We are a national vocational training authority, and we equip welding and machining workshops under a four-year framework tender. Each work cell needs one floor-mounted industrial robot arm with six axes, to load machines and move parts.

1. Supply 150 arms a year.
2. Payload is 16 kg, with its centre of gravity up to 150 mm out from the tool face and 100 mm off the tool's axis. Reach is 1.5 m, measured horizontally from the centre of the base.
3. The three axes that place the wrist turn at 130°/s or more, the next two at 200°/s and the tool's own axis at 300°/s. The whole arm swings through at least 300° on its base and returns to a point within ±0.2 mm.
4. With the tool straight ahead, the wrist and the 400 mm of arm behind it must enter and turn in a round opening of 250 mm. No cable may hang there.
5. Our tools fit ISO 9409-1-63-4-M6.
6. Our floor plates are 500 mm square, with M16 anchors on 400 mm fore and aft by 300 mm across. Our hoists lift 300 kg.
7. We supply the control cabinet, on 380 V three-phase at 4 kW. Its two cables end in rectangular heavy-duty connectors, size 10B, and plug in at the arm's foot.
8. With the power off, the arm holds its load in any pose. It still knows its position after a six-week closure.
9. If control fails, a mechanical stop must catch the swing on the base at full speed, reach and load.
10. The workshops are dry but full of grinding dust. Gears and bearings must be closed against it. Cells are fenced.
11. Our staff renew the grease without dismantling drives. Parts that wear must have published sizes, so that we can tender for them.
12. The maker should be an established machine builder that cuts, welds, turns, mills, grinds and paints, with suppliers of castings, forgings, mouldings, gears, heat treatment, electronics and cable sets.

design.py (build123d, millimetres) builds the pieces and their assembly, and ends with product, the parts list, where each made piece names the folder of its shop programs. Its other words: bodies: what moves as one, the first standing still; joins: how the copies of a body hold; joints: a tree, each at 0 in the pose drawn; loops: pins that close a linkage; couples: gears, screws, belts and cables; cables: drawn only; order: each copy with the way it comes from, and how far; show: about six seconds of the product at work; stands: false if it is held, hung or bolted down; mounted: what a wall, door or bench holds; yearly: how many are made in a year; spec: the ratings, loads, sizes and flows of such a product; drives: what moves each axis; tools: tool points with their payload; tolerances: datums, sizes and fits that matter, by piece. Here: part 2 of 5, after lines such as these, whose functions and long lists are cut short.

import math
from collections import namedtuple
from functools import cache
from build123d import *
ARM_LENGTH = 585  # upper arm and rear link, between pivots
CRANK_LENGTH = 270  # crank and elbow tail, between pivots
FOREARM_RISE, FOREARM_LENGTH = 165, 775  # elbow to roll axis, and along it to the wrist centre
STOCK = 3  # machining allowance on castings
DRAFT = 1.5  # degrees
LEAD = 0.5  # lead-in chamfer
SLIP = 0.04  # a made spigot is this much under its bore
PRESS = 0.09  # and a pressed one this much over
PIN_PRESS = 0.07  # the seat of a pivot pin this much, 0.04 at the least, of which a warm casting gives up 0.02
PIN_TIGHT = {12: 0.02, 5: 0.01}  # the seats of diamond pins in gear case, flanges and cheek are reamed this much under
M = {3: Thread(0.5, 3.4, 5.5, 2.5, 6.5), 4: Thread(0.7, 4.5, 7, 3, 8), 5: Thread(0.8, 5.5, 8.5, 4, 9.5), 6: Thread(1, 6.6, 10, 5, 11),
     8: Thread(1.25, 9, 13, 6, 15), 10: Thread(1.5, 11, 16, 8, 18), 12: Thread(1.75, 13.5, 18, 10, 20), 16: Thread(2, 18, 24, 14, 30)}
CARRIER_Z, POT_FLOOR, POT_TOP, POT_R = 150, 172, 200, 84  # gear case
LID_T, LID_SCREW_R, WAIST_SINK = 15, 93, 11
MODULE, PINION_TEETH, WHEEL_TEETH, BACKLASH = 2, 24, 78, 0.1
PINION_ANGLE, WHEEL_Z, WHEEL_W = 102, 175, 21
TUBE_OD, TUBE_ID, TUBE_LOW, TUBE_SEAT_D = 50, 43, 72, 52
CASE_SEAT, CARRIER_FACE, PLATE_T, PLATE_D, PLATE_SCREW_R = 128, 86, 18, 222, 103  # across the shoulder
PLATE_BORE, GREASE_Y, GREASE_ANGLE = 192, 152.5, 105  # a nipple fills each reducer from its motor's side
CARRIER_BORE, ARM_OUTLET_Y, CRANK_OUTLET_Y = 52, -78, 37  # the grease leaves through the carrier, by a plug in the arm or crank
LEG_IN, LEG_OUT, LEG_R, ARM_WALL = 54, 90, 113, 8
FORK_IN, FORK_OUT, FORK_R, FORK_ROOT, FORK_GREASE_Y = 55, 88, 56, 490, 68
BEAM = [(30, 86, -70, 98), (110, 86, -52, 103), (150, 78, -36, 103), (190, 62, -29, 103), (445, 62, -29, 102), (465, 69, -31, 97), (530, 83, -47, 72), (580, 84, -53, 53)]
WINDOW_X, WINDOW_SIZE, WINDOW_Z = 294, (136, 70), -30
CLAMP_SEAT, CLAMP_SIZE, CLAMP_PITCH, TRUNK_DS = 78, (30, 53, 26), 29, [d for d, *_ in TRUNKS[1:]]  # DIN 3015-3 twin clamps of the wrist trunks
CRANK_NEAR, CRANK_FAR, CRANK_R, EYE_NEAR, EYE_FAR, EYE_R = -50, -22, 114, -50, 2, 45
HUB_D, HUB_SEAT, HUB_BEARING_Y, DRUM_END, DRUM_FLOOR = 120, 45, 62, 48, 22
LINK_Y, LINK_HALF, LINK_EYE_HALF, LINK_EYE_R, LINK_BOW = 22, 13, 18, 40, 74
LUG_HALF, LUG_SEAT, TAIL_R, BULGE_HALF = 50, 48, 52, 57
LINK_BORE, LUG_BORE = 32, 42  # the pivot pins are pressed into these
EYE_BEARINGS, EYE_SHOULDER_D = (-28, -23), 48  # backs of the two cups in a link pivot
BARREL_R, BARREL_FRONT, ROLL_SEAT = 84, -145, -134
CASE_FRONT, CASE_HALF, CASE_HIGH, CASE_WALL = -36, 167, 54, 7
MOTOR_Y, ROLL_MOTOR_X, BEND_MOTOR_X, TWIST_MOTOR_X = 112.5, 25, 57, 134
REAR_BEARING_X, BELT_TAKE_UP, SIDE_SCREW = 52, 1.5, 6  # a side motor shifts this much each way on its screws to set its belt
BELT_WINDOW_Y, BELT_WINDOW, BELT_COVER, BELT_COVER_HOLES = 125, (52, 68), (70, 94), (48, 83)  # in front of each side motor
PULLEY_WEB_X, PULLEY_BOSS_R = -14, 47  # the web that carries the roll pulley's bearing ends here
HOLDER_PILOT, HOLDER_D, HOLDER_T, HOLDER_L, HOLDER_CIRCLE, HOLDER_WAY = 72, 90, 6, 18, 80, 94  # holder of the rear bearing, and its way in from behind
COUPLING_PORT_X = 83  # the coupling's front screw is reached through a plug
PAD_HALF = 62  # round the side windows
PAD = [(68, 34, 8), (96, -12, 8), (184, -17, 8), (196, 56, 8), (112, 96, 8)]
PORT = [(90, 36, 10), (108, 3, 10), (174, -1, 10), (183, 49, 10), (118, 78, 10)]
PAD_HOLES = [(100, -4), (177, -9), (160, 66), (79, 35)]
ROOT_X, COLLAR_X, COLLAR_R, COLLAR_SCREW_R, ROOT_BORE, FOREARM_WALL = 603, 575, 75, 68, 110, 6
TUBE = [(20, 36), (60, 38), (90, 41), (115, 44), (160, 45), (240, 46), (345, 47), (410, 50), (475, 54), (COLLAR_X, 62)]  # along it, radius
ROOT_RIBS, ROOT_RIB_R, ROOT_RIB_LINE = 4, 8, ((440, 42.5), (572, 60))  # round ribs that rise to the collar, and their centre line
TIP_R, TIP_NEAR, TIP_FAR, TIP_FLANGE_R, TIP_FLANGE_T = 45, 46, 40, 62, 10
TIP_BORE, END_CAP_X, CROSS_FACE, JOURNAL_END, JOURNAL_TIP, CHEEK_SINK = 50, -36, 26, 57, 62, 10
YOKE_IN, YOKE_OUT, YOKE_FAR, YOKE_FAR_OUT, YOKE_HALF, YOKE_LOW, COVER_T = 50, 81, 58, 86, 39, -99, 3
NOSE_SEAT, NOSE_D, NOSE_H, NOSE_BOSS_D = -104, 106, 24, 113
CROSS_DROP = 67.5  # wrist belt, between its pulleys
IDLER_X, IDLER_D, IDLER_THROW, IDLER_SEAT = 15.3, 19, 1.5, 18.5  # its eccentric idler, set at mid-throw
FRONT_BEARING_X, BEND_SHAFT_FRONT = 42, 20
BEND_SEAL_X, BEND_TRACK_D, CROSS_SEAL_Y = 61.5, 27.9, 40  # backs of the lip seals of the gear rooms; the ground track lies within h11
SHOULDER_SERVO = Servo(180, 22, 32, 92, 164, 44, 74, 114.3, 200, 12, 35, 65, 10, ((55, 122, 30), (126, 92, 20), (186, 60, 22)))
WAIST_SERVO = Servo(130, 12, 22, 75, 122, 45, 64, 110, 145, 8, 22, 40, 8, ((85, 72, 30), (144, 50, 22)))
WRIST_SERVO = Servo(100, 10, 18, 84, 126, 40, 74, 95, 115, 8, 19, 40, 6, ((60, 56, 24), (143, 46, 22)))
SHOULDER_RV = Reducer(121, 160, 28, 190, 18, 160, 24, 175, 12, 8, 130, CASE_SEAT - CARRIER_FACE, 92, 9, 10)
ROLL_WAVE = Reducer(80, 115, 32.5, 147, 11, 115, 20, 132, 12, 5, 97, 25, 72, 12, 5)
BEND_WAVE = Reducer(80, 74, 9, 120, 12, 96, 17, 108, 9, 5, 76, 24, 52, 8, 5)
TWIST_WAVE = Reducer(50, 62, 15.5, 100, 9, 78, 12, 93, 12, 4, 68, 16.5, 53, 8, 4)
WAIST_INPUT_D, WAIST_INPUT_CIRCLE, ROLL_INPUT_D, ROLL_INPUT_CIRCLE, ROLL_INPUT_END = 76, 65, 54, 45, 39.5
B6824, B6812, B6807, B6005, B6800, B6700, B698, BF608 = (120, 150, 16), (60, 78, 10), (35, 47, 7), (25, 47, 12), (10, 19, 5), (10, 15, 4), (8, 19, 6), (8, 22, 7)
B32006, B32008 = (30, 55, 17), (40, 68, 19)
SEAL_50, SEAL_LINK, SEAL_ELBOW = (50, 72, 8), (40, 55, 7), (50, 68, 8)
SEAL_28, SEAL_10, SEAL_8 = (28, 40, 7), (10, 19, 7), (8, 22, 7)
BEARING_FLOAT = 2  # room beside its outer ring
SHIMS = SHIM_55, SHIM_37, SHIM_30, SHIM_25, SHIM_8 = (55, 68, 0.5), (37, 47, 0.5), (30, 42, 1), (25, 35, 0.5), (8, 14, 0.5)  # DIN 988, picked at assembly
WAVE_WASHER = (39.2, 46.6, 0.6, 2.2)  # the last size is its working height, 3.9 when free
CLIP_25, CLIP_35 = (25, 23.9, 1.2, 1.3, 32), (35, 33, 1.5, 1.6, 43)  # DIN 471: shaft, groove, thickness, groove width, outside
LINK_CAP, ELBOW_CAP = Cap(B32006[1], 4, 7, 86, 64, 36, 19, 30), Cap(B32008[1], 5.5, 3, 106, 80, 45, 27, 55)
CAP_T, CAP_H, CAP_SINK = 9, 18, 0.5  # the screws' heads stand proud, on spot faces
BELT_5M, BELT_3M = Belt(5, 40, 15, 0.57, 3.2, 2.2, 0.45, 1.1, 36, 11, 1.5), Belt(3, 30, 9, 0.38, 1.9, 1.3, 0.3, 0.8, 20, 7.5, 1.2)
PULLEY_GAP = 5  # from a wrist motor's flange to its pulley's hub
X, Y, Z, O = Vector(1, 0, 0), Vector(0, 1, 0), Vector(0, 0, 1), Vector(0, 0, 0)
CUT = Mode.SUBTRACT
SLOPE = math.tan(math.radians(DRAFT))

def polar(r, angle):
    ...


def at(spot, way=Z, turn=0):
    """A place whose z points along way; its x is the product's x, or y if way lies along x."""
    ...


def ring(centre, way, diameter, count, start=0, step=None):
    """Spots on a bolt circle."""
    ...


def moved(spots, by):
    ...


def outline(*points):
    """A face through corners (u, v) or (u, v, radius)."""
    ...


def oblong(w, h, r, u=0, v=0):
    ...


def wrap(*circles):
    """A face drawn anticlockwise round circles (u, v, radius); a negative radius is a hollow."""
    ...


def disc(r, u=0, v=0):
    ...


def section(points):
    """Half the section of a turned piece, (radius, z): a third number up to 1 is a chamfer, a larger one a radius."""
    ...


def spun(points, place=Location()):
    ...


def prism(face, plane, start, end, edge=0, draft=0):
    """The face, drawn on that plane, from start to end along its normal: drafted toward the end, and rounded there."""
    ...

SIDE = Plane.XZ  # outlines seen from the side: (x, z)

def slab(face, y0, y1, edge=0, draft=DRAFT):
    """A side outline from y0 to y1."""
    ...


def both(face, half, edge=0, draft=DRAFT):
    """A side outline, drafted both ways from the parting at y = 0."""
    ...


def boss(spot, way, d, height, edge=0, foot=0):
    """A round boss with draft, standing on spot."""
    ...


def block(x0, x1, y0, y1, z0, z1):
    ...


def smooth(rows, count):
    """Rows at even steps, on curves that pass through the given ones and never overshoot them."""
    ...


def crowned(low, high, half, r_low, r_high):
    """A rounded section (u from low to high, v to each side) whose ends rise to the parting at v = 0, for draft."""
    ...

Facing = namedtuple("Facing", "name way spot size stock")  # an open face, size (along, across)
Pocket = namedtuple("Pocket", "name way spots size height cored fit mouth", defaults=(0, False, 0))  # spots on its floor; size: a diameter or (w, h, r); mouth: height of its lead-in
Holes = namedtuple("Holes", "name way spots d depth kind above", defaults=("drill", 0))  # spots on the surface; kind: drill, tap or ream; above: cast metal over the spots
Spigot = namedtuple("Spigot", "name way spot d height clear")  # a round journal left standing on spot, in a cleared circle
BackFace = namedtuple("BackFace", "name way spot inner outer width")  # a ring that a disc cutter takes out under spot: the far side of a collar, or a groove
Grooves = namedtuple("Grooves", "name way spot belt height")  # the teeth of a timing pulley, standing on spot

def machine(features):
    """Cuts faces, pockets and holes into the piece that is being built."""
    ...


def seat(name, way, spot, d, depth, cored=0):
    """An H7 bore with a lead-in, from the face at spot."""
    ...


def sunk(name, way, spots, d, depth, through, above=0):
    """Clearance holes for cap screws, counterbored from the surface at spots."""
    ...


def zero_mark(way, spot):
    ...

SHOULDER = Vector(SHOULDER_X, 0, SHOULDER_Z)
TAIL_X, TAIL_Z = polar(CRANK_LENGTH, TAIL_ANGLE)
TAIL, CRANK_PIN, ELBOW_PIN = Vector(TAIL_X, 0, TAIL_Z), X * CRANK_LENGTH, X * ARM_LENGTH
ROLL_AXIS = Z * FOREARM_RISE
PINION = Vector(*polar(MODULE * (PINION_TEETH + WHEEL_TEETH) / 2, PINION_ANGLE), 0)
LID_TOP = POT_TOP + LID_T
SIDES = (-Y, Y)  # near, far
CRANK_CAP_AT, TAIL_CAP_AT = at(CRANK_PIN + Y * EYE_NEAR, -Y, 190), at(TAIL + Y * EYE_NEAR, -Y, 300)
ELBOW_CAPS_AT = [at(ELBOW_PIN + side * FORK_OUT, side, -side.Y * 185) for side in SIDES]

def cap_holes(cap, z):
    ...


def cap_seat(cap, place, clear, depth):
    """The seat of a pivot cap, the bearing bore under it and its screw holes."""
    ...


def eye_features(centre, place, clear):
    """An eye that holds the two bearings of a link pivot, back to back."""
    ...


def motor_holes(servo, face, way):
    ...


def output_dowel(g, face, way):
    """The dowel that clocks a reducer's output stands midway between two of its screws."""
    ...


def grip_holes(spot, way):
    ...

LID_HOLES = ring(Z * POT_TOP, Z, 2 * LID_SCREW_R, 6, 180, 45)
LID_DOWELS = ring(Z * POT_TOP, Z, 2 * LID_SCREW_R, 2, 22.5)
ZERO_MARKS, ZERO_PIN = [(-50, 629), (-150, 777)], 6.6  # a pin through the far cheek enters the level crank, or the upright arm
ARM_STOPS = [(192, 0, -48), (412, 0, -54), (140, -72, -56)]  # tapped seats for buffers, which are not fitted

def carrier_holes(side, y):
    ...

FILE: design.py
def zero_pin(k, y, turn):
    """Where the pin of a zero mark meets a link that stands at that angle."""
    x, z = ZERO_MARKS[k]
    return (Vector(x, y, z) - SHOULDER).rotate(Axis.Y, turn)


ARM_CLAMP, ARM_OUTLET = Vector(WINDOW_X, 0, CLAMP_SEAT), Vector(-LEG_R, ARM_OUTLET_Y, 0)
FORK_PORTS = [ELBOW_PIN + side * FORK_GREASE_Y - Z * (FORK_R + 0.2) for side in SIDES]
ARM_FEATURES = [
    *(Pocket("leg face", side, [side * LEG_OUT], 200, STOCK + 1, cored) for side, cored in zip(SIDES, (CARRIER_BORE - 2 * STOCK, B6824[1] - 18))),
    seat("carrier pilot", -Y, -Y * LEG_OUT, SHOULDER_RV.out_d, LEG_OUT - CARRIER_FACE, CARRIER_BORE - 2 * STOCK),
    seat("end cap bore", -Y, -Y * CARRIER_FACE, CARRIER_BORE, CARRIER_FACE - LEG_IN + 1, CARRIER_BORE - 2 * STOCK),
    Holes("carrier dowel", -Y, output_dowel(SHOULDER_RV, -Y * CARRIER_FACE, Y), 12, 16, "ream"),
    Holes("zero pin, not shown", Y, [zero_pin(1, 82, 90)], ZERO_PIN, 12, above=3),
    Holes("carrier screws", -Y, carrier_holes(-Y, CARRIER_FACE), SHOULDER_RV.out_screw, 24, "tap"),
    seat("support bearing", Y, Y * LEG_OUT, B6824[1], LEG_OUT - HUB_BEARING_Y + BEARING_FLOAT, B6824[1] - 12),
    *(f for place in ELBOW_CAPS_AT for f in cap_seat(ELBOW_CAP, place, 2 * FORK_R + 8, FORK_OUT - FORK_IN + 2))]
ARM_JIG = [Holes("window cover screws", -Z, [(WINDOW_X + i * 74, j * 38, WINDOW_Z - 2) for i in (-1, 1) for j in (-1, 1)], 4, 13, "tap", 1),
           Holes("buffer seats", -Z, ARM_STOPS, 8, 14, "tap", 1),
           Holes("clamp screw, not shown", -Z, [ARM_CLAMP], 8, 16, "tap", 1),
           Holes("zero mark", -Y, [(150, -82, z) for z in (1, 15)], 4, 7, "tap", 1),
           Holes("spare hole", -Z, [(516, -69, -44)], 5, 10, "tap", 2),
           Holes("fork grease ports", -Z, FORK_PORTS, 6, 12, "tap", 1), Holes("fork grease ways", -Z, FORK_PORTS, 4, FORK_R - B32008[1] / 2 + 2),
           Holes("grease outlet, not shown", -X, [ARM_OUTLET], 10, 14, "tap", 1), Holes("grease way, not shown", -X, [ARM_OUTLET], 8, LEG_R - CARRIER_BORE / 2 + 2)]


def beam(inset, rows):
    flat = Plane(origin=O, x_dir=Z, z_dir=X)
    return Solid.make_loft([(Pos(x, 0, 0) * flat.location * crowned(rear + inset, front - inset, half - inset, 11 - inset * 0.7, 11 - inset * 0.7)).outer_wire() for x, half, rear, front in rows], ruled=True)


@cache
def upper_arm_casting():
    with BuildPart() as arm:
        add(beam(0, BEAM))
        for side in SIDES:
            add(spun([(0, 0), (LEG_R + 2, 0), (LEG_R - 0.5, LEG_OUT - 2, 7), (98, LEG_OUT - 2), (96, LEG_OUT + STOCK), (0, LEG_OUT + STOCK)], at(O, side)))
            add(spun([(0, 0), (FORK_R + 2, 0), (FORK_R - 0.5, FORK_OUT + STOCK, 6), (0, FORK_OUT + STOCK)], at(ELBOW_PIN, side)))
        add(prism(oblong(WINDOW_SIZE[0] + 30, 96, 8, WINDOW_X), Plane.XY, WINDOW_Z + 4, WINDOW_Z - 2))  # pad round the window
        add(slab(oblong(16, 32, 7, 150, 8), -70, -82, 2))
        add(beam(ARM_WALL, [(100, 52, -30, 103), (150, 56, -30, 103), *BEAM[3:5], (FORK_ROOT + 5, 60, -32, 86)]), mode=CUT)
        add([boss(spot, Z, 28, -spot[2] - 24) for spot in ARM_STOPS])
        add(boss(ARM_CLAMP + Z * 20, -Z, 20, 20, 1.5))
        add(prism(oblong(*WINDOW_SIZE, 26, WINDOW_X), Plane.XY, WINDOW_Z - 6, WINDOW_Z + 16), mode=CUT)
        add(prism(oblong(300, 2 * LEG_IN, 8, -15), Plane.XY, -150, 150), mode=CUT)  # room for the crank
        add(prism(oblong(200, 2 * FORK_IN, 16, FORK_ROOT + 100), Plane.XY, -150, 150), mode=CUT)
        add(slab(disc(B32008[1] / 2 - STOCK, ARM_LENGTH), -100, 100, 0, 0), mode=CUT)
        add(slab(disc(CARRIER_BORE / 2 - STOCK), 0, -100, 0, 0), mode=CUT)
        add(spun([(0, 0), (B6824[1] / 2 - 6, 0), (B6824[1] / 2 - 6, 100), (0, 100)], at(O, Y)), mode=CUT)
        add(spun([(64, LEG_IN - 1), (100, LEG_IN - 1), (96, LEG_IN + 15, 5), (68, LEG_IN + 15, 5)], at(O, -Y)), mode=CUT)  # lightening
    return arm.part


def make_upper_arm():
    with BuildPart() as arm:
        add(upper_arm_casting())
        machine(ARM_FEATURES + ARM_JIG)
    return arm.part


# ================================================================ crank: a web with the link's eye, on a drum that reaches across to the far reducer
CRANK_FEATURES = [
    *eye_features(CRANK_PIN, CRANK_CAP_AT, 2 * EYE_R + 8),
    Facing("drum end", Y, Y * DRUM_END, (144, 144), STOCK),
    Pocket("end cap bore", Y, [Y * (DRUM_FLOOR - 1)], CARRIER_BORE, DRUM_END - DRUM_FLOOR + 1, 0, True, HUB_SEAT - DRUM_FLOOR + 1),
    seat("hub pilot", Y, Y * DRUM_END, HUB_D, DRUM_END - HUB_SEAT, CARRIER_BORE - 1),
    Holes("carrier screws", Y, carrier_holes(Y, HUB_SEAT), SHOULDER_RV.out_screw, HUB_SEAT - DRUM_FLOOR + 4, "tap"),
    Holes("hub dowel", Y, output_dowel(SHOULDER_RV, Y * HUB_SEAT, -Y), 12, 16, "ream"),
    Holes("zero pin, not shown", Y, [zero_pin(0, CRANK_FAR, 0)], ZERO_PIN, 12, above=1)]
CRANK_OUTLET = Vector(-68.3, CRANK_OUTLET_Y, 0)
CRANK_GREASE = CRANK_PIN + Vector(EYE_R, sum(EYE_BEARINGS) / 2, 0)
CRANK_JIG = [Holes("grease outlet, not shown", -X, [CRANK_OUTLET], 10, 14, "tap", 1), Holes("grease way, not shown", -X, [CRANK_OUTLET], 8, 45),
             Holes("link's grease hole", X, [CRANK_GREASE], 6, 10, "tap", 1), Holes("link's grease way", X, [CRANK_GREASE], 4, EYE_R - 20)]


@cache
def crank_casting():
    web, parting = wrap((0, 0, CRANK_R), (150, -124, -72), (CRANK_LENGTH, 0, EYE_R - 2), (168, 102, -80)), CRANK_FAR
    with BuildPart() as crank:
        add(slab(web, CRANK_FAR, CRANK_NEAR, 3))
        add(spun([(0, EYE_NEAR - STOCK), (EYE_R - 0.7, EYE_NEAR - STOCK), (EYE_R + 0.3, parting - 2), (EYE_R - 0.8, EYE_FAR + STOCK, 4), (0, EYE_FAR + STOCK)], at(CRANK_PIN, Y)))
        add(spun([(0, parting - 1), (80, parting - 1), (80, parting), (70, parting, 6), (68, DRUM_END + STOCK), (0, DRUM_END + STOCK)], at(O, Y)))  # drum
        add(spun([(0, -60), (62, -60), (60, DRUM_FLOOR, 8), (0, DRUM_FLOOR)], at(O, Y)), mode=CUT)
        add(slab(disc(EYE_SHOULDER_D / 2 - STOCK, CRANK_LENGTH), -60, 60, 0, 0), mode=CUT)
    return crank.part


def make_crank():
    with BuildPart() as crank:
        add(crank_casting())
        machine(CRANK_FEATURES + CRANK_JIG)
    return crank.part


# ================================================================ rear link
LINK_EYES = [O, X * ARM_LENGTH]
LINK_FEATURES = [
    *(Facing("eye", side, eye + side * LINK_EYE_HALF, (64, 62), STOCK) for side in SIDES for eye in LINK_EYES),
    Pocket("pin bores", Y, moved(LINK_EYES, Y * -(LINK_EYE_HALF + 0.5)), LINK_BORE, 2 * LINK_EYE_HALF + 0.5, 0, True, 2 * LINK_EYE_HALF + 0.5)]


def bow(inset):
    depth, r = 54, LINK_EYE_R
    circles = ((0, 0, r), (205, 300 - LINK_BOW, 300), (250, 400 - LINK_BOW, 400), (ARM_LENGTH, 0, r - 3), (505, 58, -46), (250, 400 - LINK_BOW + depth, -400), (180, 252 - LINK_BOW, -200), (95, 58, -62))
    return wrap(*((u, v, radius - inset) for u, v, radius in circles))


@cache
def link_casting():
    necks = outline((70, 21), (84, LINK_HALF - 1), (84, 1 - LINK_HALF), (70, -21), (70, -40), (516, -40), (516, -21), (502, 1 - LINK_HALF), (502, LINK_HALF - 1), (516, 21), (516, 40), (70, 40))
    with BuildPart() as link:
        add(both(bow(2.5), LINK_EYE_HALF - 1))
        add(prism(necks, Plane.XY, -120, 60), mode=CUT)
        add(both(bow(0), LINK_HALF, 2))
        add([boss(eye + side * (LINK_EYE_HALF - 3), side, 60, 3 + STOCK) for eye in LINK_EYES for side in SIDES])
    return link.part


def make_link():
    with BuildPart() as link:
        add(link_casting())
        machine(LINK_FEATURES)
    return link.part


# ================================================================ elbow housing: lug, tail and the wrist drives' belt case
ROLL_MOTOR, BEND_MOTOR, TWIST_MOTOR = (ROLL_AXIS + Vector(x, y, 0) for x, y in ((ROLL_MOTOR_X, -MOTOR_Y), (BEND_MOTOR_X, MOTOR_Y), (TWIST_MOTOR_X, 0)))
ROLL_CASE_HOLES = ring(ROLL_AXIS + X * ROLL_SEAT, -X, ROLL_WAVE.circle, ROLL_WAVE.screws)
MOTOR_WALL, SPRING_ROOM = 14, WAVE_WASHER[3] + SHIM_37[2]
HOLDER_SEAT = ROLL_AXIS + X * (REAR_BEARING_X + B6005[2])
HOLDER_HOLES = ring(Z * HOLDER_T, Z, HOLDER_CIRCLE, 4, 45)
HOUSING_FEATURES = [
    *eye_features(TAIL, TAIL_CAP_AT, 2 * TAIL_R + 6),
    *(f for side in SIDES for f in (
        Pocket("spacer seat", side, [side * LUG_SEAT], 70, STOCK + 1, B32008[0] - 2 * STOCK),
        Holes("window cover screws", side, [(x, side.Y * PAD_HALF, z) for x, z in PAD_HOLES], 4, 12, "tap", 1))),
    Pocket("pin bore", -Y, [Y * (LUG_HALF + 1)], LUG_BORE, LUG_HALF + LUG_SEAT + 1, B32008[0] - 2 * STOCK, True, LUG_HALF + LUG_SEAT + 1),
    Facing("barrel end", -X, ROLL_AXIS + X * BARREL_FRONT, (2 * BARREL_R + 6, 2 * BARREL_R + 6), STOCK + 2),
    Pocket("reducer seat", -X, [ROLL_AXIS + X * ROLL_SEAT], ROLL_WAVE.flange_d + 1, ROLL_SEAT - BARREL_FRONT, ROLL_WAVE.pilot - 2 * STOCK),
    seat("reducer pilot", -X, ROLL_AXIS + X * ROLL_SEAT, ROLL_WAVE.pilot, 36, ROLL_WAVE.pilot - 2 * STOCK),
    seat("pulley bearing", -X, ROLL_AXIS + X * CASE_FRONT, B6812[1], PULLEY_WEB_X - CASE_FRONT + 1, B6812[1] - 2 * STOCK),
    Holes("reducer screws", -X, ROLL_CASE_HOLES, ROLL_WAVE.screw, 12, "tap"),
    *(f for face in (TWIST_MOTOR, BEND_MOTOR, ROLL_MOTOR) for f in (
        Pocket("motor seat", X, [face + Y * 3 * (face.Y / MOTOR_Y)], (110, 110, 5.5), STOCK + 1, WRIST_SERVO.pilot - 2 * STOCK),
        Pocket("motor pilot", X, [face - X * 7], WRIST_SERVO.pilot + 2 * BELT_TAKE_UP * (face is not TWIST_MOTOR), 7, WRIST_SERVO.pilot - 2 * STOCK, face is TWIST_MOTOR),
        Holes("motor screws", X, motor_holes(WRIST_SERVO, face, X), WRIST_SERVO.screw if face is TWIST_MOTOR else SIDE_SCREW, 18, "tap"))),
    Pocket("holder seat", X, [HOLDER_SEAT], HOLDER_WAY, TWIST_MOTOR_X - HOLDER_SEAT.X - 6, HOLDER_PILOT - 2 * STOCK),
    seat("holder pilot", X, HOLDER_SEAT, HOLDER_PILOT, HOLDER_L + 2, HOLDER_PILOT - 2 * STOCK),
    Holes("holder screws", X, ring(HOLDER_SEAT, X, HOLDER_CIRCLE, len(HOLDER_HOLES), 45), 4, 12, "tap")]
TAIL_GREASE = TAIL + Vector(TAIL_R, sum(EYE_BEARINGS) / 2, 0)
BELT_WINDOWS = [ROLL_AXIS + X * CASE_FRONT + side * BELT_WINDOW_Y for side in SIDES]
BELT_COVER_SCREWS = [window + Vector(0, i * BELT_COVER_HOLES[0] / 2, j * BELT_COVER_HOLES[1] / 2) for window in BELT_WINDOWS for i in (-1, 1) for j in (-1, 1)]
COUPLING_PORT = ROLL_AXIS + Vector(COUPLING_PORT_X, 0, CASE_HIGH - 2)
HOUSING_JIG = [Holes("grease hole", X, [TAIL_GREASE], 6, 13.5, "tap", 2), Holes("grease way", X, [TAIL_GREASE], 4, TAIL_R - 20),
               Holes("zero mark", -Y, [ROLL_AXIS + Vector(-111, -BARREL_R, z) for z in (-6, 7)], 4, 7, "tap", 1),
               Holes("spare holes", -Y, [(x, 2 - LUG_HALF, 80) for x in (-5, 9)], 4, 10, "tap", 1),
               Holes("belt cover screws, not shown", -X, BELT_COVER_SCREWS, 4, 11, "tap", 1),
               Holes("coupling port, not shown", Z, [COUPLING_PORT], 8, 12, "tap", 3),
               zero_mark(Y, ROLL_AXIS + Vector(BARREL_FRONT + 5, BARREL_R, 0))]


def case_outline(inset):
    high, half = CASE_HIGH - inset, CASE_HALF - inset
    r = max(12 - inset, 4)
    return wrap((half - r, r - high, r), (half - r, high - r, r), (0, 0, BARREL_R - 3 - inset), (r - half, high - r, r), (r - half, r - high, r), (0, 0, BARREL_R - 10 - inset))


def bulge(grow):
    """The body stands proud between its two pivots."""
    return wrap((98, 4, 6 + grow), (124, -18, 6 + grow), (176, -24, 5 + grow), (TAIL_X, TAIL_Z, grow - 80), (214, 30, 6 + grow), (100, 92, 6 + grow), (74, 44, 6 + grow))


@cache
def elbow_housing_casting():
    across, cored = Plane(origin=ROLL_AXIS, x_dir=Y, z_dir=X), WRIST_SERVO.pilot / 2 - STOCK
    body = wrap((0, 0, 54), (88, -84, -50), (164, -108, -62), (TAIL_X, TAIL_Z, TAIL_R - 2), (228, 22, 24), (84, 112, 8), (-72, 112, 8))
    with BuildPart() as housing:
        add(both(body, LUG_HALF - 2, 6))
        add(spun([(0, EYE_NEAR - STOCK), (TAIL_R - 5, EYE_NEAR - STOCK), (TAIL_R - 4, EYE_NEAR + 8), (0, EYE_NEAR + 8)], at(TAIL, Y)))
        for side in SIDES:
            add(Solid.make_loft([(Pos(0, side.Y * y, 0) * SIDE.location * bulge(grow)).outer_wire() for y, grow in ((LUG_HALF - 8, 9), (BULGE_HALF, 0))], ruled=True))
            add(slab(outline(*PAD), side.Y * (LUG_HALF - 8), side.Y * PAD_HALF, 2, 3))
            add(boss(side * (LUG_HALF - 8), side, 60, 6 + STOCK))
        add(slab(outline((160, -140), (170, -50, 10), (250, 16, 50), (340, 50), (340, -140)), EYE_FAR - 1, 70, 0, -DRAFT), mode=CUT)  # the link swings here
        add(boss(TAIL + Y * (EYE_FAR - 2), Y, 2 * TAIL_R - 8, STOCK + 2))
        add(spun([(0, BARREL_FRONT - STOCK - 2), (BARREL_R, BARREL_FRONT - STOCK), (BARREL_R, CASE_FRONT + 22, 3), (0, CASE_FRONT + 24)], across.location))
        add(prism(case_outline(0), across, ROLL_MOTOR_X + STOCK, CASE_FRONT, 6))
        add(prism(outline((0, -CASE_HIGH + 1), (CASE_HALF - 1, -CASE_HIGH + 1, 11), (CASE_HALF - 1, CASE_HIGH - 1, 11), (0, CASE_HIGH - 1)), across, ROLL_MOTOR_X, BEND_MOTOR_X + STOCK))
        add(prism(oblong(106, 2 * CASE_HIGH, 9), across, ROLL_MOTOR_X, TWIST_MOTOR_X + STOCK))
        for side in SIDES:  # blend under the belt case
            add(prism(outline(*((side.Y * y, z, r) for y, z, r in ((40, 80, 0), (LUG_HALF - 2.3, 80, 0), (LUG_HALF - 2.3, 96.4, 12), (68, 101.2, 0),
                                        (68, 106, 0), (40, 106, 0)))), Plane.YZ, CASE_FRONT + 6, ROLL_MOTOR_X + STOCK))
        # belt case
        add(prism(case_outline(CASE_WALL), across, CASE_FRONT + CASE_WALL, ROLL_MOTOR_X - MOTOR_WALL), mode=CUT)
        add(prism(oblong(CASE_HALF - CASE_WALL + 43, 90, 24, (CASE_HALF - CASE_WALL - 45) / 2), across, 0, REAR_BEARING_X - 7), mode=CUT)
        add(boss(ROLL_AXIS + X * (CASE_FRONT + CASE_WALL - 1), X, 2 * PULLEY_BOSS_R, PULLEY_WEB_X - CASE_FRONT - CASE_WALL + 1, 2))
        bore, web, way, wall = ROLL_WAVE.pilot / 2 - STOCK, B6812[1] / 2 - STOCK, HOLDER_PILOT / 2 - STOCK, HOLDER_SEAT.X + STOCK
        add(spun([(0, -160), (bore, -160), (bore, -102), (66, -96, 5), (66, CASE_FRONT, 5), (web, CASE_FRONT), (web, PULLEY_WEB_X + 4), (way, PULLEY_WEB_X + 4), (way, wall), (cored, wall, 5),
                  (cored, 150), (0, 150)], across.location), mode=CUT)
        add([Solid.make_cylinder(cored, 30, Plane(at(face - X * 20, X))) for face in (ROLL_MOTOR, BEND_MOTOR)], mode=CUT)
        add([boss(spot + X * (CASE_WALL - 1), X, 11, 9, 2) for spot in BELT_COVER_SCREWS])
        add([prism(oblong(*BELT_WINDOW, 10, window.Y), across, CASE_FRONT - 1, CASE_FRONT + CASE_WALL + 1) for window in BELT_WINDOWS], mode=CUT)
        # room for the harness, and the slot where it enters
        add(slab(outline((-38, 28, 8), (38, 28), (48, -20, 10), (168, -32, 10), (200, 24, 10), (190, 56, 10), (116, 93, 10), (40, 93, 10), (10, 72, 10), (-52, 72, 8)), 10 - LUG_HALF, LUG_HALF - 10, 0, 0), mode=CUT)
        add(slab(outline((-70, -14), (-70, -80), (84, -80), (84, 36), (20, 36), (0, -14)), -27, 27, 0, 0), mode=CUT)
        add(slab(disc(31), -LUG_HALF + 5, LUG_HALF - 5, 0, 0))
        add(slab(outline(*PORT), -PAD_HALF - 2, PAD_HALF + 2, 0, 0), mode=CUT)
        add([slab(disc(d / 2 - STOCK, x, z), -70, 70, 0, 0) for d, x, z in ((B32008[0], 0, 0), (EYE_SHOULDER_D, TAIL_X, TAIL_Z))], mode=CUT)
    return housing.part


def make_elbow_housing():
    with BuildPart() as housing:
        add(elbow_housing_casting())
        machine(HOUSING_FEATURES + HOUSING_JIG)
    return housing.part


# ================================================================ forearm
COLLAR_HOLES = ring(X * ROOT_X, X, 2 * COLLAR_SCREW_R, 12, 15)
TIP_PORTS = [(way * TIP_R + Y * 8, way) for way in (Z, -Z)]  # grease inlet and outlet
BEND_CASE_HOLES = ring(Y * TIP_FAR, Y, BEND_WAVE.circle, BEND_WAVE.screws, 60, 30)
FOREARM_BOSSES = [(138, 0, 58), (237, 0, 58)]

FOREARM_FEATURES = [
    Facing("root face", X, X * ROOT_X, (2 * COLLAR_R + 8, 2 * COLLAR_R + 8), STOCK + 2),
    seat("root pilot", X, X * ROOT_X, ROOT_BORE, 7, ROOT_BORE - 2 * STOCK),
    BackFace("screw seat", X, X * COLLAR_X, 2 * COLLAR_SCREW_R - 9.5, 2 * COLLAR_R, 6),
    Holes("collar screws", X, COLLAR_HOLES, M[5].clear, ROOT_X - COLLAR_X + 1),
    Holes("collar dowel", X, ring(X * ROOT_X, X, 2 * COLLAR_SCREW_R, 1), 5, 8.3, "ream"),
    Pocket("reducer seat", Y, [Y * TIP_FAR], 2 * TIP_FLANGE_R + 8, STOCK + 1, 46),
    seat("reducer pilot", Y, Y * TIP_FAR, BEND_WAVE.pilot, BEND_WAVE.back + 1, 46),
    Pocket("gear room", Y, [Y * -CROSS_FACE], 54, CROSS_FACE + TIP_FAR - BEND_WAVE.back, 0),
    Holes("reducer screws", Y, BEND_CASE_HOLES, M[5].clear, TIP_FLANGE_T + 1),
    Pocket("journal end", -Y, [Y * -JOURNAL_TIP], 50, STOCK + 2),
    Spigot("journal", -Y, Y * -YOKE_IN, B6807[0], JOURNAL_TIP - YOKE_IN, 76),
    BackFace("circlip groove", -Y, Y * -(JOURNAL_END + CLIP_35[3]), CLIP_35[1], CLIP_35[0], CLIP_35[3]),
    Pocket("bearing flange recess", -Y, [Y * -JOURNAL_END], BF608[1] + 6, JOURNAL_TIP - JOURNAL_END),
    Pocket("cross shaft bore", -Y, [Y * (1 - CROSS_FACE)], BF608[1], JOURNAL_END - CROSS_FACE + 1, 0, True, JOURNAL_END - CROSS_FACE + 1),
    Pocket("screw seats", -Y, moved(BEND_CASE_HOLES, Y * (1 - TIP_FLANGE_T)), 10, 4),
    Pocket("end cap bore", -X, [X * (FRONT_BEARING_X - 1)], TIP_BORE, FRONT_BEARING_X + TIP_R + 2, 0, True),
    Pocket("front bearing", -X, [X * (FRONT_BEARING_X + B6005[2])], B6005[1], B6005[2] + 1, 0, True),
    Pocket("seal seat", -X, [X * BEND_SEAL_X], SEAL_28[1], SEAL_28[2] + 1, 0, True)]
FOREARM_JIG = [Holes("accessory bosses", Z, FOREARM_BOSSES, 6, 10, "tap", 1), zero_mark(Z, (0, 10 - TIP_NEAR, TIP_R)),
               *(Holes("grease port, not shown", way, [spot], 6, TIP_R - 22, "tap", 1) for spot, way in TIP_PORTS)]


@cache
def forearm_casting():
    along, end = at(O, X), ROOT_X + STOCK
    skin = [(r, x) for x, r in smooth(TUBE, 19)]
    inside = [(r - FOREARM_WALL, x) for r, x in skin if 100 < x < COLLAR_X - 40]

    def wall(start, curve, rest):
        edges = [Edge.make_spline([Vector(*p) for p in curve]), *Wire.make_polygon([Vector(*p) for p in (curve[-1], *rest, *start, curve[0])], close=False).edges()]
        return along * Solid.revolve(Plane.XZ * Face(Wire(edges)), 360, Axis.Z)

    with BuildPart() as forearm:
        add(wall([(0, TUBE[0][0])], skin, [(0, COLLAR_X)]))
        add(spun([(0, COLLAR_X - 5.5), (60, COLLAR_X - 5.5), (COLLAR_R, COLLAR_X - 2, 3), (COLLAR_R, end), (0, end)], along))
        foot, head = (Vector(x, 0, r) for x, r in ROOT_RIB_LINE)
        rib = Solid.make_cylinder(ROOT_RIB_R, (head - foot).length, Plane(origin=foot, x_dir=-Y.cross(head - foot), z_dir=head - foot))
        add([Rot(360 * k / ROOT_RIBS, 0, 0) * rib for k in range(ROOT_RIBS)])
        add(spun([(0, -TIP_FAR - STOCK), (TIP_FLANGE_R, -TIP_FAR - STOCK), (TIP_FLANGE_R, TIP_FLANGE_T - TIP_FAR, 2), (TIP_R, TIP_FLANGE_T - TIP_FAR + 1, 3), (TIP_R, TIP_NEAR - 1, 6), (20.5, TIP_NEAR),
                  (20.5, JOURNAL_TIP + STOCK), (0, JOURNAL_TIP + STOCK + 1)], at(O, -Y)))
        pad = outline((10, -TIP_NEAR + 1.5), (90, -TIP_NEAR + 1.5, 6), (112, -30), (112, 0), (10, 0))
        add([prism(pad, Plane.XY, 0, z, 4, 2) for z in (-26, 26)])
        add(slab(wrap((0, 0, TIP_FLANGE_R - 3), (100, 0, 22)), TIP_FAR - TIP_FLANGE_T + 1.5, TIP_FAR - 1, 0, 0))  # web from the flange to the tube
        add([boss(Vector(spot) - Z * 18, Z, 19, 18, 1.5) for spot in FOREARM_BOSSES])
        for x, _, z in FOREARM_BOSSES:  # a fairing behind each
            add(prism(wrap((x, 0, 8.5), (x + 42, 0, 4)), Plane.XY, z - 18, z, 0, 4) & slab(outline((x - 12, z - 20), (x + 50, z - 20), (x + 50, z - 16), (x + 6, z - 1), (x - 12, z - 1)), -12, 12, 0, 0))
        add(wall([(0, -70), (20.5, -70), (20.5, FRONT_BEARING_X + 6), (17, FRONT_BEARING_X + 9), (17, BEND_SEAL_X + 4), (30, BEND_SEAL_X + 14)], inside, [(ROOT_BORE / 2 - STOCK, COLLAR_X - 20), (ROOT_BORE / 2 - STOCK, end + 5), (0, end + 5)]), mode=CUT)
        add(slab(disc(23), 3 - CROSS_FACE, 60, 0, 0), mode=CUT)
    return forearm.part


def make_forearm():
    with BuildPart() as forearm:
        add(forearm_casting())
        machine(FOREARM_FEATURES + FOREARM_JIG)
    return forearm.part


# ================================================================ yoke and its far cheek
YOKE_OUTLINE = [(-YOKE_HALF + 2, YOKE_LOW, 5), (YOKE_HALF - 2, YOKE_LOW, 5), (YOKE_HALF, 30, 9), (0, 42, 60), (-YOKE_HALF, 30, 9)]
COVER_HOLES = [Vector(x, -YOKE_OUT, z) for x in (-31, 31) for z in (25, -27, -88)]
CHEEK_HOLES = [Vector(x, YOKE_FAR, -75) for x in (-27, -9, 9, 27)]
CHEEK_DOWELS = [Vector(x, YOKE_FAR, -85) for x in (-18, 18)]
NOSE_HOLES = ring(Z * NOSE_SEAT, -Z, TWIST_WAVE.circle, TWIST_WAVE.screws, 15)
BEND_OUTPUT_HOLES = ring(Y * YOKE_FAR_OUT, Y, BEND_WAVE.out_circle, BEND_WAVE.out_screws)
IDLER = Vector(IDLER_X, -JOURNAL_END, -CROSS_DROP / 2)
IDLER_SCREW = IDLER + Z * IDLER_THROW
YOKE_PORTS = [Vector(-30, 8, -60), Vector(-54.5, -11, -82)]  # grease inlet and outlet
YOKE_JIG = [zero_mark(Z, (0, -YOKE_IN - 6, 39.5)), *(Holes("grease port, not shown", -X, [spot], 6, 14, "tap", 2) for spot in YOKE_PORTS), Holes("grease way, not shown", -X, YOKE_PORTS[1:], 4, 38)]
YOKE_FEATURES = [
    Facing("cover seat", -Y, Vector(0, -YOKE_OUT, -30), (2 * YOKE_HALF + 10, 156), STOCK + 2),
    Pocket("idler room", -Y, [IDLER], IDLER_D + 6, YOKE_OUT - JOURNAL_END),
    Pocket("belt room", -Y, [(0, -JOURNAL_END, -31)], (50, 114, 20), YOKE_OUT - JOURNAL_END),
    Pocket("bearing bore", -Y, [Y * (2 - YOKE_IN)], B6807[1], JOURNAL_END - YOKE_IN + 2, 0, True),
    Pocket("cross shaft bore", -Y, [(0, 1 - CROSS_FACE, -CROSS_DROP)], BF608[1], JOURNAL_END - CROSS_FACE + 1, 0, True),
    Holes("cover screws", -Y, COVER_HOLES, 4, 10, "tap"),
    Holes("idler screw", -Y, [IDLER_SCREW], 4, JOURNAL_END - YOKE_IN + 2, "tap"),
    Facing("cheek seat", Y, Vector(0, YOKE_FAR, -84), (2 * YOKE_HALF + 10, 50), STOCK + 2),
    Holes("cheek screws", Y, CHEEK_HOLES, 6, 15, "tap"),
    Facing("reducer seat", -Z, Z * NOSE_SEAT, (NOSE_BOSS_D + 8, NOSE_BOSS_D + 8), STOCK + 2),
    seat("reducer pilot", -Z, Z * NOSE_SEAT, TWIST_WAVE.pilot, TWIST_WAVE.back + 1),
    Pocket("gear room", -Z, [(0, (19 - CROSS_FACE) / 2, 14.5 - CROSS_DROP)], (38, 19 + CROSS_FACE, 7.5), 36),
    Holes("reducer screws", -Z, NOSE_HOLES, TWIST_WAVE.screw, 11, "tap")]
# The cheek finds its place on the reducer, and the yoke on the 6807, in the play of the bridge screws. Once these are tight, the dowel holes are reamed through the cheek into the yoke.
YOKE_DOWELS = [Holes("cheek dowels, reamed to the floor", Y, CHEEK_DOWELS, 5, 10)]
CHEEK_JIG = [Holes("dowels", Y, moved(CHEEK_DOWELS, Y * (YOKE_FAR_OUT - YOKE_FAR)), 5, YOKE_FAR_OUT - YOKE_FAR + 1, "ream")]
CHEEK_FEATURES = [
    Facing("inner face", -Y, Vector(0, YOKE_FAR, -20), (134, 176), STOCK),
    seat("output pilot", -Y, Y * YOKE_FAR, BEND_WAVE.out_d, TIP_FAR + BEND_WAVE.out_face - YOKE_FAR),
    Holes("output dowel", -Y, output_dowel(BEND_WAVE, Y * (TIP_FAR + BEND_WAVE.out_face), Y), 5 - PIN_TIGHT[5], 9, "ream"),
    *sunk("output screws", Y, BEND_OUTPUT_HOLES, BEND_WAVE.out_screw, CHEEK_SINK, YOKE_FAR_OUT - TIP_FAR - BEND_WAVE.out_face, 1),
    *sunk("bridge screws", Y, moved(CHEEK_HOLES, Y * (YOKE_FAR_OUT - YOKE_FAR)), 6, CHEEK_SINK, YOKE_FAR_OUT - YOKE_FAR, 1)]


@cache
def yoke_casting():
    near, far, low = -YOKE_OUT - STOCK, YOKE_FAR + STOCK, NOSE_SEAT - STOCK
    angle = outline((near - 1, YOKE_LOW - 1), (far + 1, YOKE_LOW - 1), (far + 1, -65, 4), (-YOKE_IN, -65, 3), (-YOKE_IN, 60), (near - 1, 60))  # near cheek and bridge
    hump = outline((-YOKE_IN - 6, -70), (23, -70), (23, -49, 6), (-YOKE_IN - 6, -49))  # over the gears
    with BuildPart() as yoke:
        add([prism(angle, Plane.YZ, 0, way * (YOKE_HALF + 1), 0, 1.2) for way in (-1, 1)])
        add(slab(outline((-YOKE_HALF + 2, YOKE_LOW - 2, 6), (YOKE_HALF - 2, YOKE_LOW - 2, 6), *YOKE_OUTLINE[2:]), -100, 100, 0, 0), mode=Mode.INTERSECT)
        add([prism(hump, Plane.YZ, 0, way * 25, 4, DRAFT) for way in (-1, 1)])
        add(boss(YOKE_PORTS[0] + X * 12, -X, 13, 12, 1.5))
        add(spun([(0, low - 2), (NOSE_BOSS_D / 2, low - 2), (NOSE_BOSS_D / 2 - 1, -74, 6), (0, -67)]))
        add(slab(outline((-70, low), (0, low - 70 * SLOPE), (70, low), (70, low - 9), (-70, low - 9)), -70, 70, 0, 0), mode=CUT)
    return yoke.part


def make_yoke():
    with BuildPart() as yoke:
        add(yoke_casting())
        machine(YOKE_FEATURES + YOKE_JIG + YOKE_DOWELS)
    return yoke.part


@cache
def yoke_cheek_casting():
    with BuildPart() as cheek:
        add(slab(wrap((0, 0, 61), (-26, YOKE_LOW + 21, 15), (26, YOKE_LOW + 21, 15)), YOKE_FAR - STOCK, YOKE_FAR_OUT, 5))
    return cheek.part


def make_yoke_cheek():
    with BuildPart() as cheek:
        add(yoke_cheek_casting())
        machine(CHEEK_FEATURES + CHEEK_JIG)
    return cheek.part


# ================================================================ turned pieces, each along its own z
def turned(profile, features=()):
    with BuildPart() as piece:
        revolve(section(profile), Axis.Z)
        machine(features)
    return piece.part


def groove(r, z0, z1, depth):
    """Corners of a square groove in a diameter, in the order of travel."""
    return [(r, z0), (r - depth, z0), (r - depth, z1), (r, z1)]


def tooth_gap(teeth, module, backlash, points=4):
    """Half of the gap between two involute teeth of 20 degrees, from the root outward, as (radius, angle)."""
    pitch, base = module * teeth / 2, module * teeth / 2 * math.cos(math.radians(20))
    root, tip = pitch - 1.25 * module, pitch + 1.15 * module
    involute = lambda r: math.tan(a := math.acos(min(base / r, 1))) - a
    start = max(root, base)
    radii = [root] * (base > root) + [start + (tip - start) * (k / points) ** 1.4 for k in range(points + 1)]
    return [(r, math.degrees((math.pi * module + 2 * backlash) / (4 * pitch) + involute(r) - involute(pitch))) for r in radii]


def spur_gaps(teeth, z0, z1):
    """The gaps of a spur gear; a tooth points along x."""
    flank = tooth_gap(teeth, MODULE, BACKLASH)
    sides = [[Vector(*polar(r, way * angle), z0) for r, angle in flank] for way in (1, -1)]
    radial = flank[0][1] == flank[1][1]
    edges = [Edge.make_line(sides[0][k], sides[1][k]) for k in (0, -1)]
    for side in sides:
        edges += [Edge.make_spline(side[radial:])] + [Edge.make_line(side[0], side[1])] * radial
    gap = Solid.extrude(Face(Wire(edges)), Z * (z1 - z0))
    return [Rot(0, 0, (k + 0.5) * 360 / teeth) * gap for k in range(teeth)]


# ---------------------------------------------------------------- waist drive
WHEEL_TIP, PINION_TIP, PINION_W, PINION_L = MODULE * (WHEEL_TEETH + 2) / 2, MODULE * (PINION_TEETH + 2) / 2, 23, 34
WHEEL_PILOT_DEPTH, WHEEL_BORE, WHEEL_HUB_H = 3, 54, 15
WHEEL = [(WAIST_INPUT_D / 2, 0, LEAD), (WHEEL_TIP, 0, LEAD), (WHEEL_TIP, WHEEL_W, LEAD), (68, WHEEL_W), (68, WHEEL_HUB_H, 1.5), (WHEEL_BORE / 2, WHEEL_HUB_H, LEAD),
         (WHEEL_BORE / 2, WHEEL_PILOT_DEPTH), (WAIST_INPUT_D / 2, WHEEL_PILOT_DEPTH)]
WHEEL_HOLES = ring(Z * WHEEL_HUB_H, Z, WAIST_INPUT_CIRCLE, 6)
WHEEL_FEATURES = [Holes("screws", Z, WHEEL_HOLES, M[5].clear, WHEEL_HUB_H)]
PINION_PROFILE = [(WAIST_SERVO.shaft / 2, 0, LEAD), (PINION_TIP, 0, LEAD), (PINION_TIP, PINION_W, LEAD), (20, PINION_W, 1.2), (20, PINION_L, LEAD), (WAIST_SERVO.shaft / 2, PINION_L, LEAD)]
PINION_KEYWAY = WAIST_SERVO.shaft / 2 + 3.3  # DIN 6885
PINION_SCREW = Vector(-20, 0, 28.5)
PINION_JIG = [Holes("set screw", -X, [PINION_SCREW], 6, 12, "tap", 0.5)]
TUBE_L, TUBE_HEAD, TUBE_HEAD_D = LID_TOP - TUBE_LOW, 3, 58
TUBE_SHANK = TUBE_L - LID_T  # it passes the cover's seat freely, and its taper opens the seal's lip
CABLE_TUBE = [(TUBE_ID / 2, 0, 2), (TUBE_OD / 2 - 1, 0), (TUBE_OD / 2, 3), (TUBE_OD / 2, TUBE_SHANK - 1), (TUBE_SEAT_D / 2, TUBE_SHANK + 2), (TUBE_SEAT_D / 2, TUBE_L - TUBE_HEAD), (TUBE_HEAD_D / 2, TUBE_L - TUBE_HEAD),
              (TUBE_HEAD_D / 2, TUBE_L, LEAD), (TUBE_ID / 2, TUBE_L, 3)]
LID_MOTOR_HOLES, LID_PLUG = motor_holes(WAIST_SERVO, PINION + Z * LID_T, Z), Vector(0, -66, LID_T)
LID_FEATURES = [
    Pocket("tube head", Z, [Z * (LID_T - TUBE_HEAD)], TUBE_HEAD_D + 2, TUBE_HEAD, TUBE_OD - 4),
    seat("tube seat", Z, Z * (LID_T - TUBE_HEAD), TUBE_SEAT_D - PRESS, LID_T - TUBE_HEAD + 0.5, TUBE_OD - 4),
    seat("motor pilot", Z, PINION + Z * LID_T, WAIST_SERVO.pilot, 6, 58)]
LID_JIG = [
    Holes("screws", Z, moved(LID_HOLES, Z * (LID_T - POT_TOP)), M[6].clear, LID_T + 1),
    Holes("motor screws", Z, LID_MOTOR_HOLES, WAIST_SERVO.screw, LID_T + 3, "tap"),
    Holes("grease plug", Z, [LID_PLUG], 8, LID_T + 3, "tap"),
    Holes("cable grip", Z, grip_holes(Z * LID_T, Z), 5, 11, "tap"),
    Holes("dowels", Z, moved(LID_DOWELS, Z * (LID_T - POT_TOP)), 6, LID_T + 1, "ream")]


def make_waist_wheel():
    with BuildPart() as wheel:
        revolve(section(WHEEL), Axis.Z)
        add(spur_gaps(WHEEL_TEETH, -1, WHEEL_W + 1), mode=CUT)
        machine(WHEEL_FEATURES)
    return wheel.part


def make_waist_pinion():
    with BuildPart() as pinion:
        revolve(section(PINION_PROFILE), Axis.Z)
        add(spur_gaps(PINION_TEETH, -1, PINION_W), mode=CUT)
        add(block(0, PINION_KEYWAY, -WAIST_SERVO.key / 2, WAIST_SERVO.key / 2, 0, PINION_L), mode=CUT)
        machine(PINION_JIG)
    return pinion.part


def make_cable_tube():
    return turned(CABLE_TUBE)


def lid_blank():
    with BuildPart() as lid:
        with BuildSketch():
            Circle(POT_R + 18)
            with Locations(PINION):
                RectangleRounded(WAIST_SERVO.frame, WAIST_SERVO.frame, 14)
                Circle(29, mode=CUT)
            Circle(TUBE_OD / 2 - 2, mode=CUT)
        extrude(amount=LID_T)
    return lid.part


def make_waist_gear_cover():
    with BuildPart() as lid:
        add(lid_blank())
        machine(LID_FEATURES + LID_JIG)
    return lid.part


# ---------------------------------------------------------------- shoulder
PLATE_SPIGOT, PLATE_SEAL_Z, PLATE_SINK = 7, PLATE_T - 6 - SEAL_50[2], 6.5
O_RING_Z, O_RING_CORD, O_RING_GROOVE, O_RING_DEPTH = -3.8, 2.5, 3.15, 2
PLATE_PILOT_R = (PLATE_BORE - SLIP) / 2
MOTOR_PLATE = [(30, -PLATE_SPIGOT, LEAD), (PLATE_PILOT_R, -PLATE_SPIGOT, LEAD), *groove(PLATE_PILOT_R, O_RING_Z - O_RING_GROOVE / 2, O_RING_Z + O_RING_GROOVE / 2, O_RING_DEPTH),
               (PLATE_PILOT_R, 0), (PLATE_D / 2, 0, LEAD), (PLATE_D / 2, PLATE_T, 1),
               (SHOULDER_SERVO.pilot / 2, PLATE_T, LEAD), (SHOULDER_SERVO.pilot / 2, PLATE_T - 6), (SEAL_50[1] / 2, PLATE_T - 6, LEAD), (SEAL_50[1] / 2, PLATE_SEAL_Z), (30, PLATE_SEAL_Z)]
PLATE_HOLES = ring(Z * PLATE_T, Z, 2 * PLATE_SCREW_R, 4)
PLATE_FEATURES = [*sunk("plate screws", Z, PLATE_HOLES, 6, PLATE_SINK, PLATE_T),
                  Holes("motor screws", Z, motor_holes(SHOULDER_SERVO, Z * PLATE_T, Z), SHOULDER_SERVO.screw, 15.7, "tap")]
HUB_L, HUB_SHOULDER = LEG_OUT - HUB_SEAT, HUB_BEARING_Y + B6824[2] - HUB_SEAT
CRANK_HUB = [(30, 0, LEAD), ((HUB_D - SLIP) / 2, 0, LEAD), ((HUB_D - SLIP) / 2, 10), (HUB_D / 2, 10.5), (HUB_D / 2, HUB_SHOULDER), (64, HUB_SHOULDER), (64, HUB_SHOULDER + 2), (70, HUB_SHOULDER + 2, LEAD), (70, HUB_L, LEAD),
             (SHOULDER_RV.out_d / 2, HUB_L, LEAD), (SHOULDER_RV.out_d / 2, CARRIER_FACE - HUB_SEAT), (30, CARRIER_FACE - HUB_SEAT, LEAD)]
HUB_FEATURES = [Holes("carrier screws", Z, ring(Z * (CARRIER_FACE - HUB_SEAT), Z, SHOULDER_RV.out_circle, SHOULDER_RV.out_screws), M[10].clear, CARRIER_FACE - HUB_SEAT + 1),
                Holes("carrier dowel", Z, output_dowel(SHOULDER_RV, Z * (CARRIER_FACE - HUB_SEAT), -Z), 12, 16, "ream"),
                seat("crank dowel", -Z, output_dowel(SHOULDER_RV, O, -Z)[0], 12, 15)]


def make_motor_plate():
    return turned(MOTOR_PLATE, PLATE_FEATURES)


def make_crank_hub():
    return turned(CRANK_HUB, HUB_FEATURES)


# ---------------------------------------------------------------- pivots
# The elbow's pin is drawn into the housing up to its collar by a bolt in its end. The caps preload a bearing in each side of the arm's fork; shims under them are picked to set the preload.
# A link pin is pressed into the link up to its head. A plate is screwed flat on its end, and the plate's rim preloads both bearings in the eye through a shim that is picked for it.
def cap_profile(cap):
    r, dome = (cap.bore - SLIP) / 2, cap.dome_d / 2
    return [(0, cap.room), (r - 4, cap.room), (r - 4, -cap.spigot), (r, -cap.spigot, LEAD), (r, 0), (cap.cap_d / 2, 0, LEAD), (cap.cap_d / 2, CAP_T, 2), (dome, CAP_T), (dome - 5, CAP_H, 7), (0, CAP_H)]


def cap_plug(cap):
    return Vector(*polar(cap.plug_r, cap.plug_angle), CAP_H)


def cap_features(cap):
    return [*sunk("screws", Z, cap_holes(cap, CAP_T), 5, CAP_SINK, CAP_T, 4), Holes("grease plug", Z, [cap_plug(cap)], 8, CAP_H - cap.room + 3, "tap")]


PIN_PLATE_D, PIN_PLATE_T, PIN_CIRCLE, SPACER_PLAY = SHIM_30[1], 4, 15, 0.1
ELBOW_PIN_HALF, PIN_HEAD, PIN_HEAD_D = FORK_OUT - ELBOW_CAP.spigot - SHIM_55[2], 6, 42
PIN_END = LINK_Y - EYE_BEARINGS[0] + B32006[2] + SHIM_30[2]  # from the middle of the link
LINK_PIN_SEAT, ELBOW_PIN_SEAT, ELBOW_CONE_Y = LINK_BORE + PIN_PRESS, LUG_BORE + PIN_PRESS, ELBOW_PIN_HALF - B32008[2]


def press_seat(d, half, journal):
    """A pin's seat from its shoulder on, and the taper that leads it in."""
    return [(d / 2, -half), (d / 2, half - 2.5), (d / 2 - LEAD, half - LEAD), (journal / 2, half - LEAD)]


ELBOW_PIN_PROFILE = [(0, -ELBOW_PIN_HALF), (B32008[0] / 2, -ELBOW_PIN_HALF, 1), (B32008[0] / 2, -ELBOW_CONE_Y), (SEAL_ELBOW[0] / 2, -ELBOW_CONE_Y, LEAD), (SEAL_ELBOW[0] / 2, -LUG_SEAT),
                     *press_seat(ELBOW_PIN_SEAT, LUG_SEAT, B32008[0]), (B32008[0] / 2, ELBOW_PIN_HALF, 1), (0, ELBOW_PIN_HALF)]
ELBOW_PIN_JIG = [Holes("draw bolt", Z, [Z * ELBOW_PIN_HALF], 16, 26, "tap")]
LINK_PIN_PROFILE = [(0, -LINK_EYE_HALF - PIN_HEAD), (PIN_HEAD_D / 2, -LINK_EYE_HALF - PIN_HEAD, 1), (PIN_HEAD_D / 2, -LINK_EYE_HALF), *press_seat(LINK_PIN_SEAT, LINK_EYE_HALF, B32006[0]),
                    (B32006[0] / 2, PIN_END, 0.3), (0, PIN_END)]
PIN_HOLES = ring(Z * PIN_END, Z, PIN_CIRCLE, 3)
PIN_TAPS = [Holes("plate screws", Z, PIN_HOLES, 6, 14, "tap")]
LINK_SPACER_L, ELBOW_SPACER_L = LINK_Y - LINK_EYE_HALF - EYE_BEARINGS[1] - B32006[2], ELBOW_CONE_Y - LUG_SEAT


def spacer_profile(bearing, seal, long):
    r, outer = (bearing[0] + SPACER_PLAY) / 2, seal[0] / 2
    return [(r, 0, 0.3), (outer, 0, 0.3), (outer, long, LEAD), (r, long, 0.3)]


LINK_SPACER, ELBOW_SPACER = spacer_profile(B32006, SEAL_LINK, LINK_SPACER_L), spacer_profile(B32008, SEAL_ELBOW, ELBOW_SPACER_L)


def make_link_cap():
    return turned(cap_profile(LINK_CAP), cap_features(LINK_CAP))


def make_elbow_cap():
    return turned(cap_profile(ELBOW_CAP), cap_features(ELBOW_CAP))


def make_link_pin():
    return turned(LINK_PIN_PROFILE, PIN_TAPS)


def make_link_pin_plate():
    with BuildPart() as plate:
        with BuildSketch():
            Circle(PIN_PLATE_D / 2)
            with PolarLocations(PIN_CIRCLE / 2, len(PIN_HOLES)):
                Circle(M[6].clear / 2, mode=CUT)
        extrude(amount=PIN_PLATE_T)
    return plate.part


def make_elbow_pin():
    return turned(ELBOW_PIN_PROFILE, ELBOW_PIN_JIG)


def make_link_spacer():
    return turned(LINK_SPACER)


def make_elbow_spacer():
    return turned(ELBOW_SPACER)


# ---------------------------------------------------------------- roll drive
ROLL_OUTPUT_X = ROLL_SEAT - ROLL_WAVE.out_face
FLANGE_T = ROLL_OUTPUT_X - (ROOT_X - FOREARM_LENGTH)
ROLL_FLANGE = [(24, 0, LEAD), (ROLL_WAVE.out_d / 2, 0), (ROLL_WAVE.out_d / 2, -3.5, LEAD), (59, -3.5), (59, -7), (72, -7), (72, -13, LEAD), (79, -13, LEAD), (79, FLANGE_T, 1),
               ((ROOT_BORE - SLIP) / 2, FLANGE_T), ((ROOT_BORE - SLIP) / 2, FLANGE_T + 5, LEAD), (50, FLANGE_T + 5), (50, FLANGE_T - 3), (24, FLANGE_T - 3, LEAD)]
ROLL_FLANGE_HOLES = ring(Z * (FLANGE_T - 3), Z, ROLL_WAVE.out_circle, ROLL_WAVE.out_screws)
ROLL_FLANGE_FEATURES = [Holes("output screws", Z, ROLL_FLANGE_HOLES, M[5].clear, FLANGE_T - 2), Holes("collar screws", Z, ring(Z * FLANGE_T, Z, 2 * COLLAR_SCREW_R, 12, 15), 5, 14, "tap"),
                        Holes("output dowel", Z, output_dowel(ROLL_WAVE, Z * (FLANGE_T - 3), Z), 5 - PIN_TIGHT[5], FLANGE_T - 2, "ream"),
                        Holes("collar dowel", Z, [(COLLAR_SCREW_R, 0, FLANGE_T)], 5 - PIN_TIGHT[5], 8, "ream")]
ROLL_FLANGE_JIG = [zero_mark(X, (79, 0, -8))]


def pulley_length(belt):
    return belt.hub_l + 2 * belt.rim + belt.width + 1.5


def belt_middle(belt):
    """From a pulley's hub end to the middle of its teeth."""
    return belt.hub_l + belt.rim + (belt.width + 1.5) / 2


def pulley_screw(belt):
    """Where the set screw or cross pin stands, from the hub's end."""
    return belt.hub_l / 2 + 0.3


ROLL_BELT_X, BEND_BELT_X = (x - PULLEY_GAP - belt_middle(BELT_5M) for x in (ROLL_MOTOR_X, BEND_MOTOR_X))
ROLL_INPUT_X = ROLL_SEAT + ROLL_INPUT_END
CUP_L, CUP_TEETH, CUP_FLOOR, CUP_NECK_R, CUP_R = round(ROLL_BELT_X - ROLL_INPUT_X + 9), 18, 6, 28.8, 31.5
CUP_FLANGE_R, CUP_FLANGE_T = 35, 3  # it keeps the belt from running forward, and the motor pulley's flange from running back
CUP_SHOULDER = CUP_L - CUP_TEETH - CUP_FLANGE_T - 2  # a 6812 stands against it, 19 from the belt's middle: it takes 310 N of a 250 N pull, and the reducer's input 60 N
CUP_BEARING_Z = CUP_SHOULDER - B6812[2]
ROLL_PULLEY = [(18, 0, LEAD), (ROLL_INPUT_D / 2, 0), (ROLL_INPUT_D / 2, -3, LEAD), (CUP_NECK_R, -3, 0.3), (CUP_NECK_R, CUP_BEARING_Z - 4), (B6812[0] / 2, CUP_BEARING_Z - 1), (B6812[0] / 2, CUP_SHOULDER),
               (32.5, CUP_SHOULDER), (32.5, CUP_SHOULDER + 2), (CUP_FLANGE_R, CUP_SHOULDER + 2, LEAD),
               (CUP_FLANGE_R, CUP_L - CUP_TEETH), (CUP_R, CUP_L - CUP_TEETH), (CUP_R, CUP_L), (26.5, CUP_L, LEAD), (26.5, CUP_FLOOR), (18, CUP_FLOOR, LEAD)]
ROLL_PULLEY_HOLES = ring(O, -Z, ROLL_INPUT_CIRCLE, 6)
ROLL_PULLEY_FEATURES = [Holes("screws", -Z, ROLL_PULLEY_HOLES, M[4].clear, CUP_FLOOR + 1)]
ROLL_PULLEY_TEETH = [Grooves("HTD 5M teeth", Z, Z * (CUP_L - CUP_TEETH), BELT_5M, CUP_TEETH)]


def make_roll_flange():
    return turned(ROLL_FLANGE, ROLL_FLANGE_FEATURES + ROLL_FLANGE_JIG)


def make_roll_pulley():
    return turned(ROLL_PULLEY, ROLL_PULLEY_FEATURES + ROLL_PULLEY_TEETH)


HOLDER_FLOOR = -B6005[2] - SPRING_ROOM
BEARING_HOLDER = [(20.5, -HOLDER_L, LEAD), ((HOLDER_PILOT - SLIP) / 2, -HOLDER_L, 1), ((HOLDER_PILOT - SLIP) / 2, 0), (HOLDER_D / 2, 0, 0.3), (HOLDER_D / 2, HOLDER_T, LEAD),
                  (B6005[1] / 2, HOLDER_T, LEAD), (B6005[1] / 2, HOLDER_FLOOR), (20.5, HOLDER_FLOOR)]
HOLDER_JIG = [Holes("screws", Z, HOLDER_HOLES, M[4].clear, HOLDER_T + 1), Holes("jacking threads", Z, ring(Z * HOLDER_T, Z, HOLDER_CIRCLE, 2), 4, HOLDER_T + 2, "tap")]


def make_bearing_holder():
    return turned(BEARING_HOLDER, HOLDER_JIG)
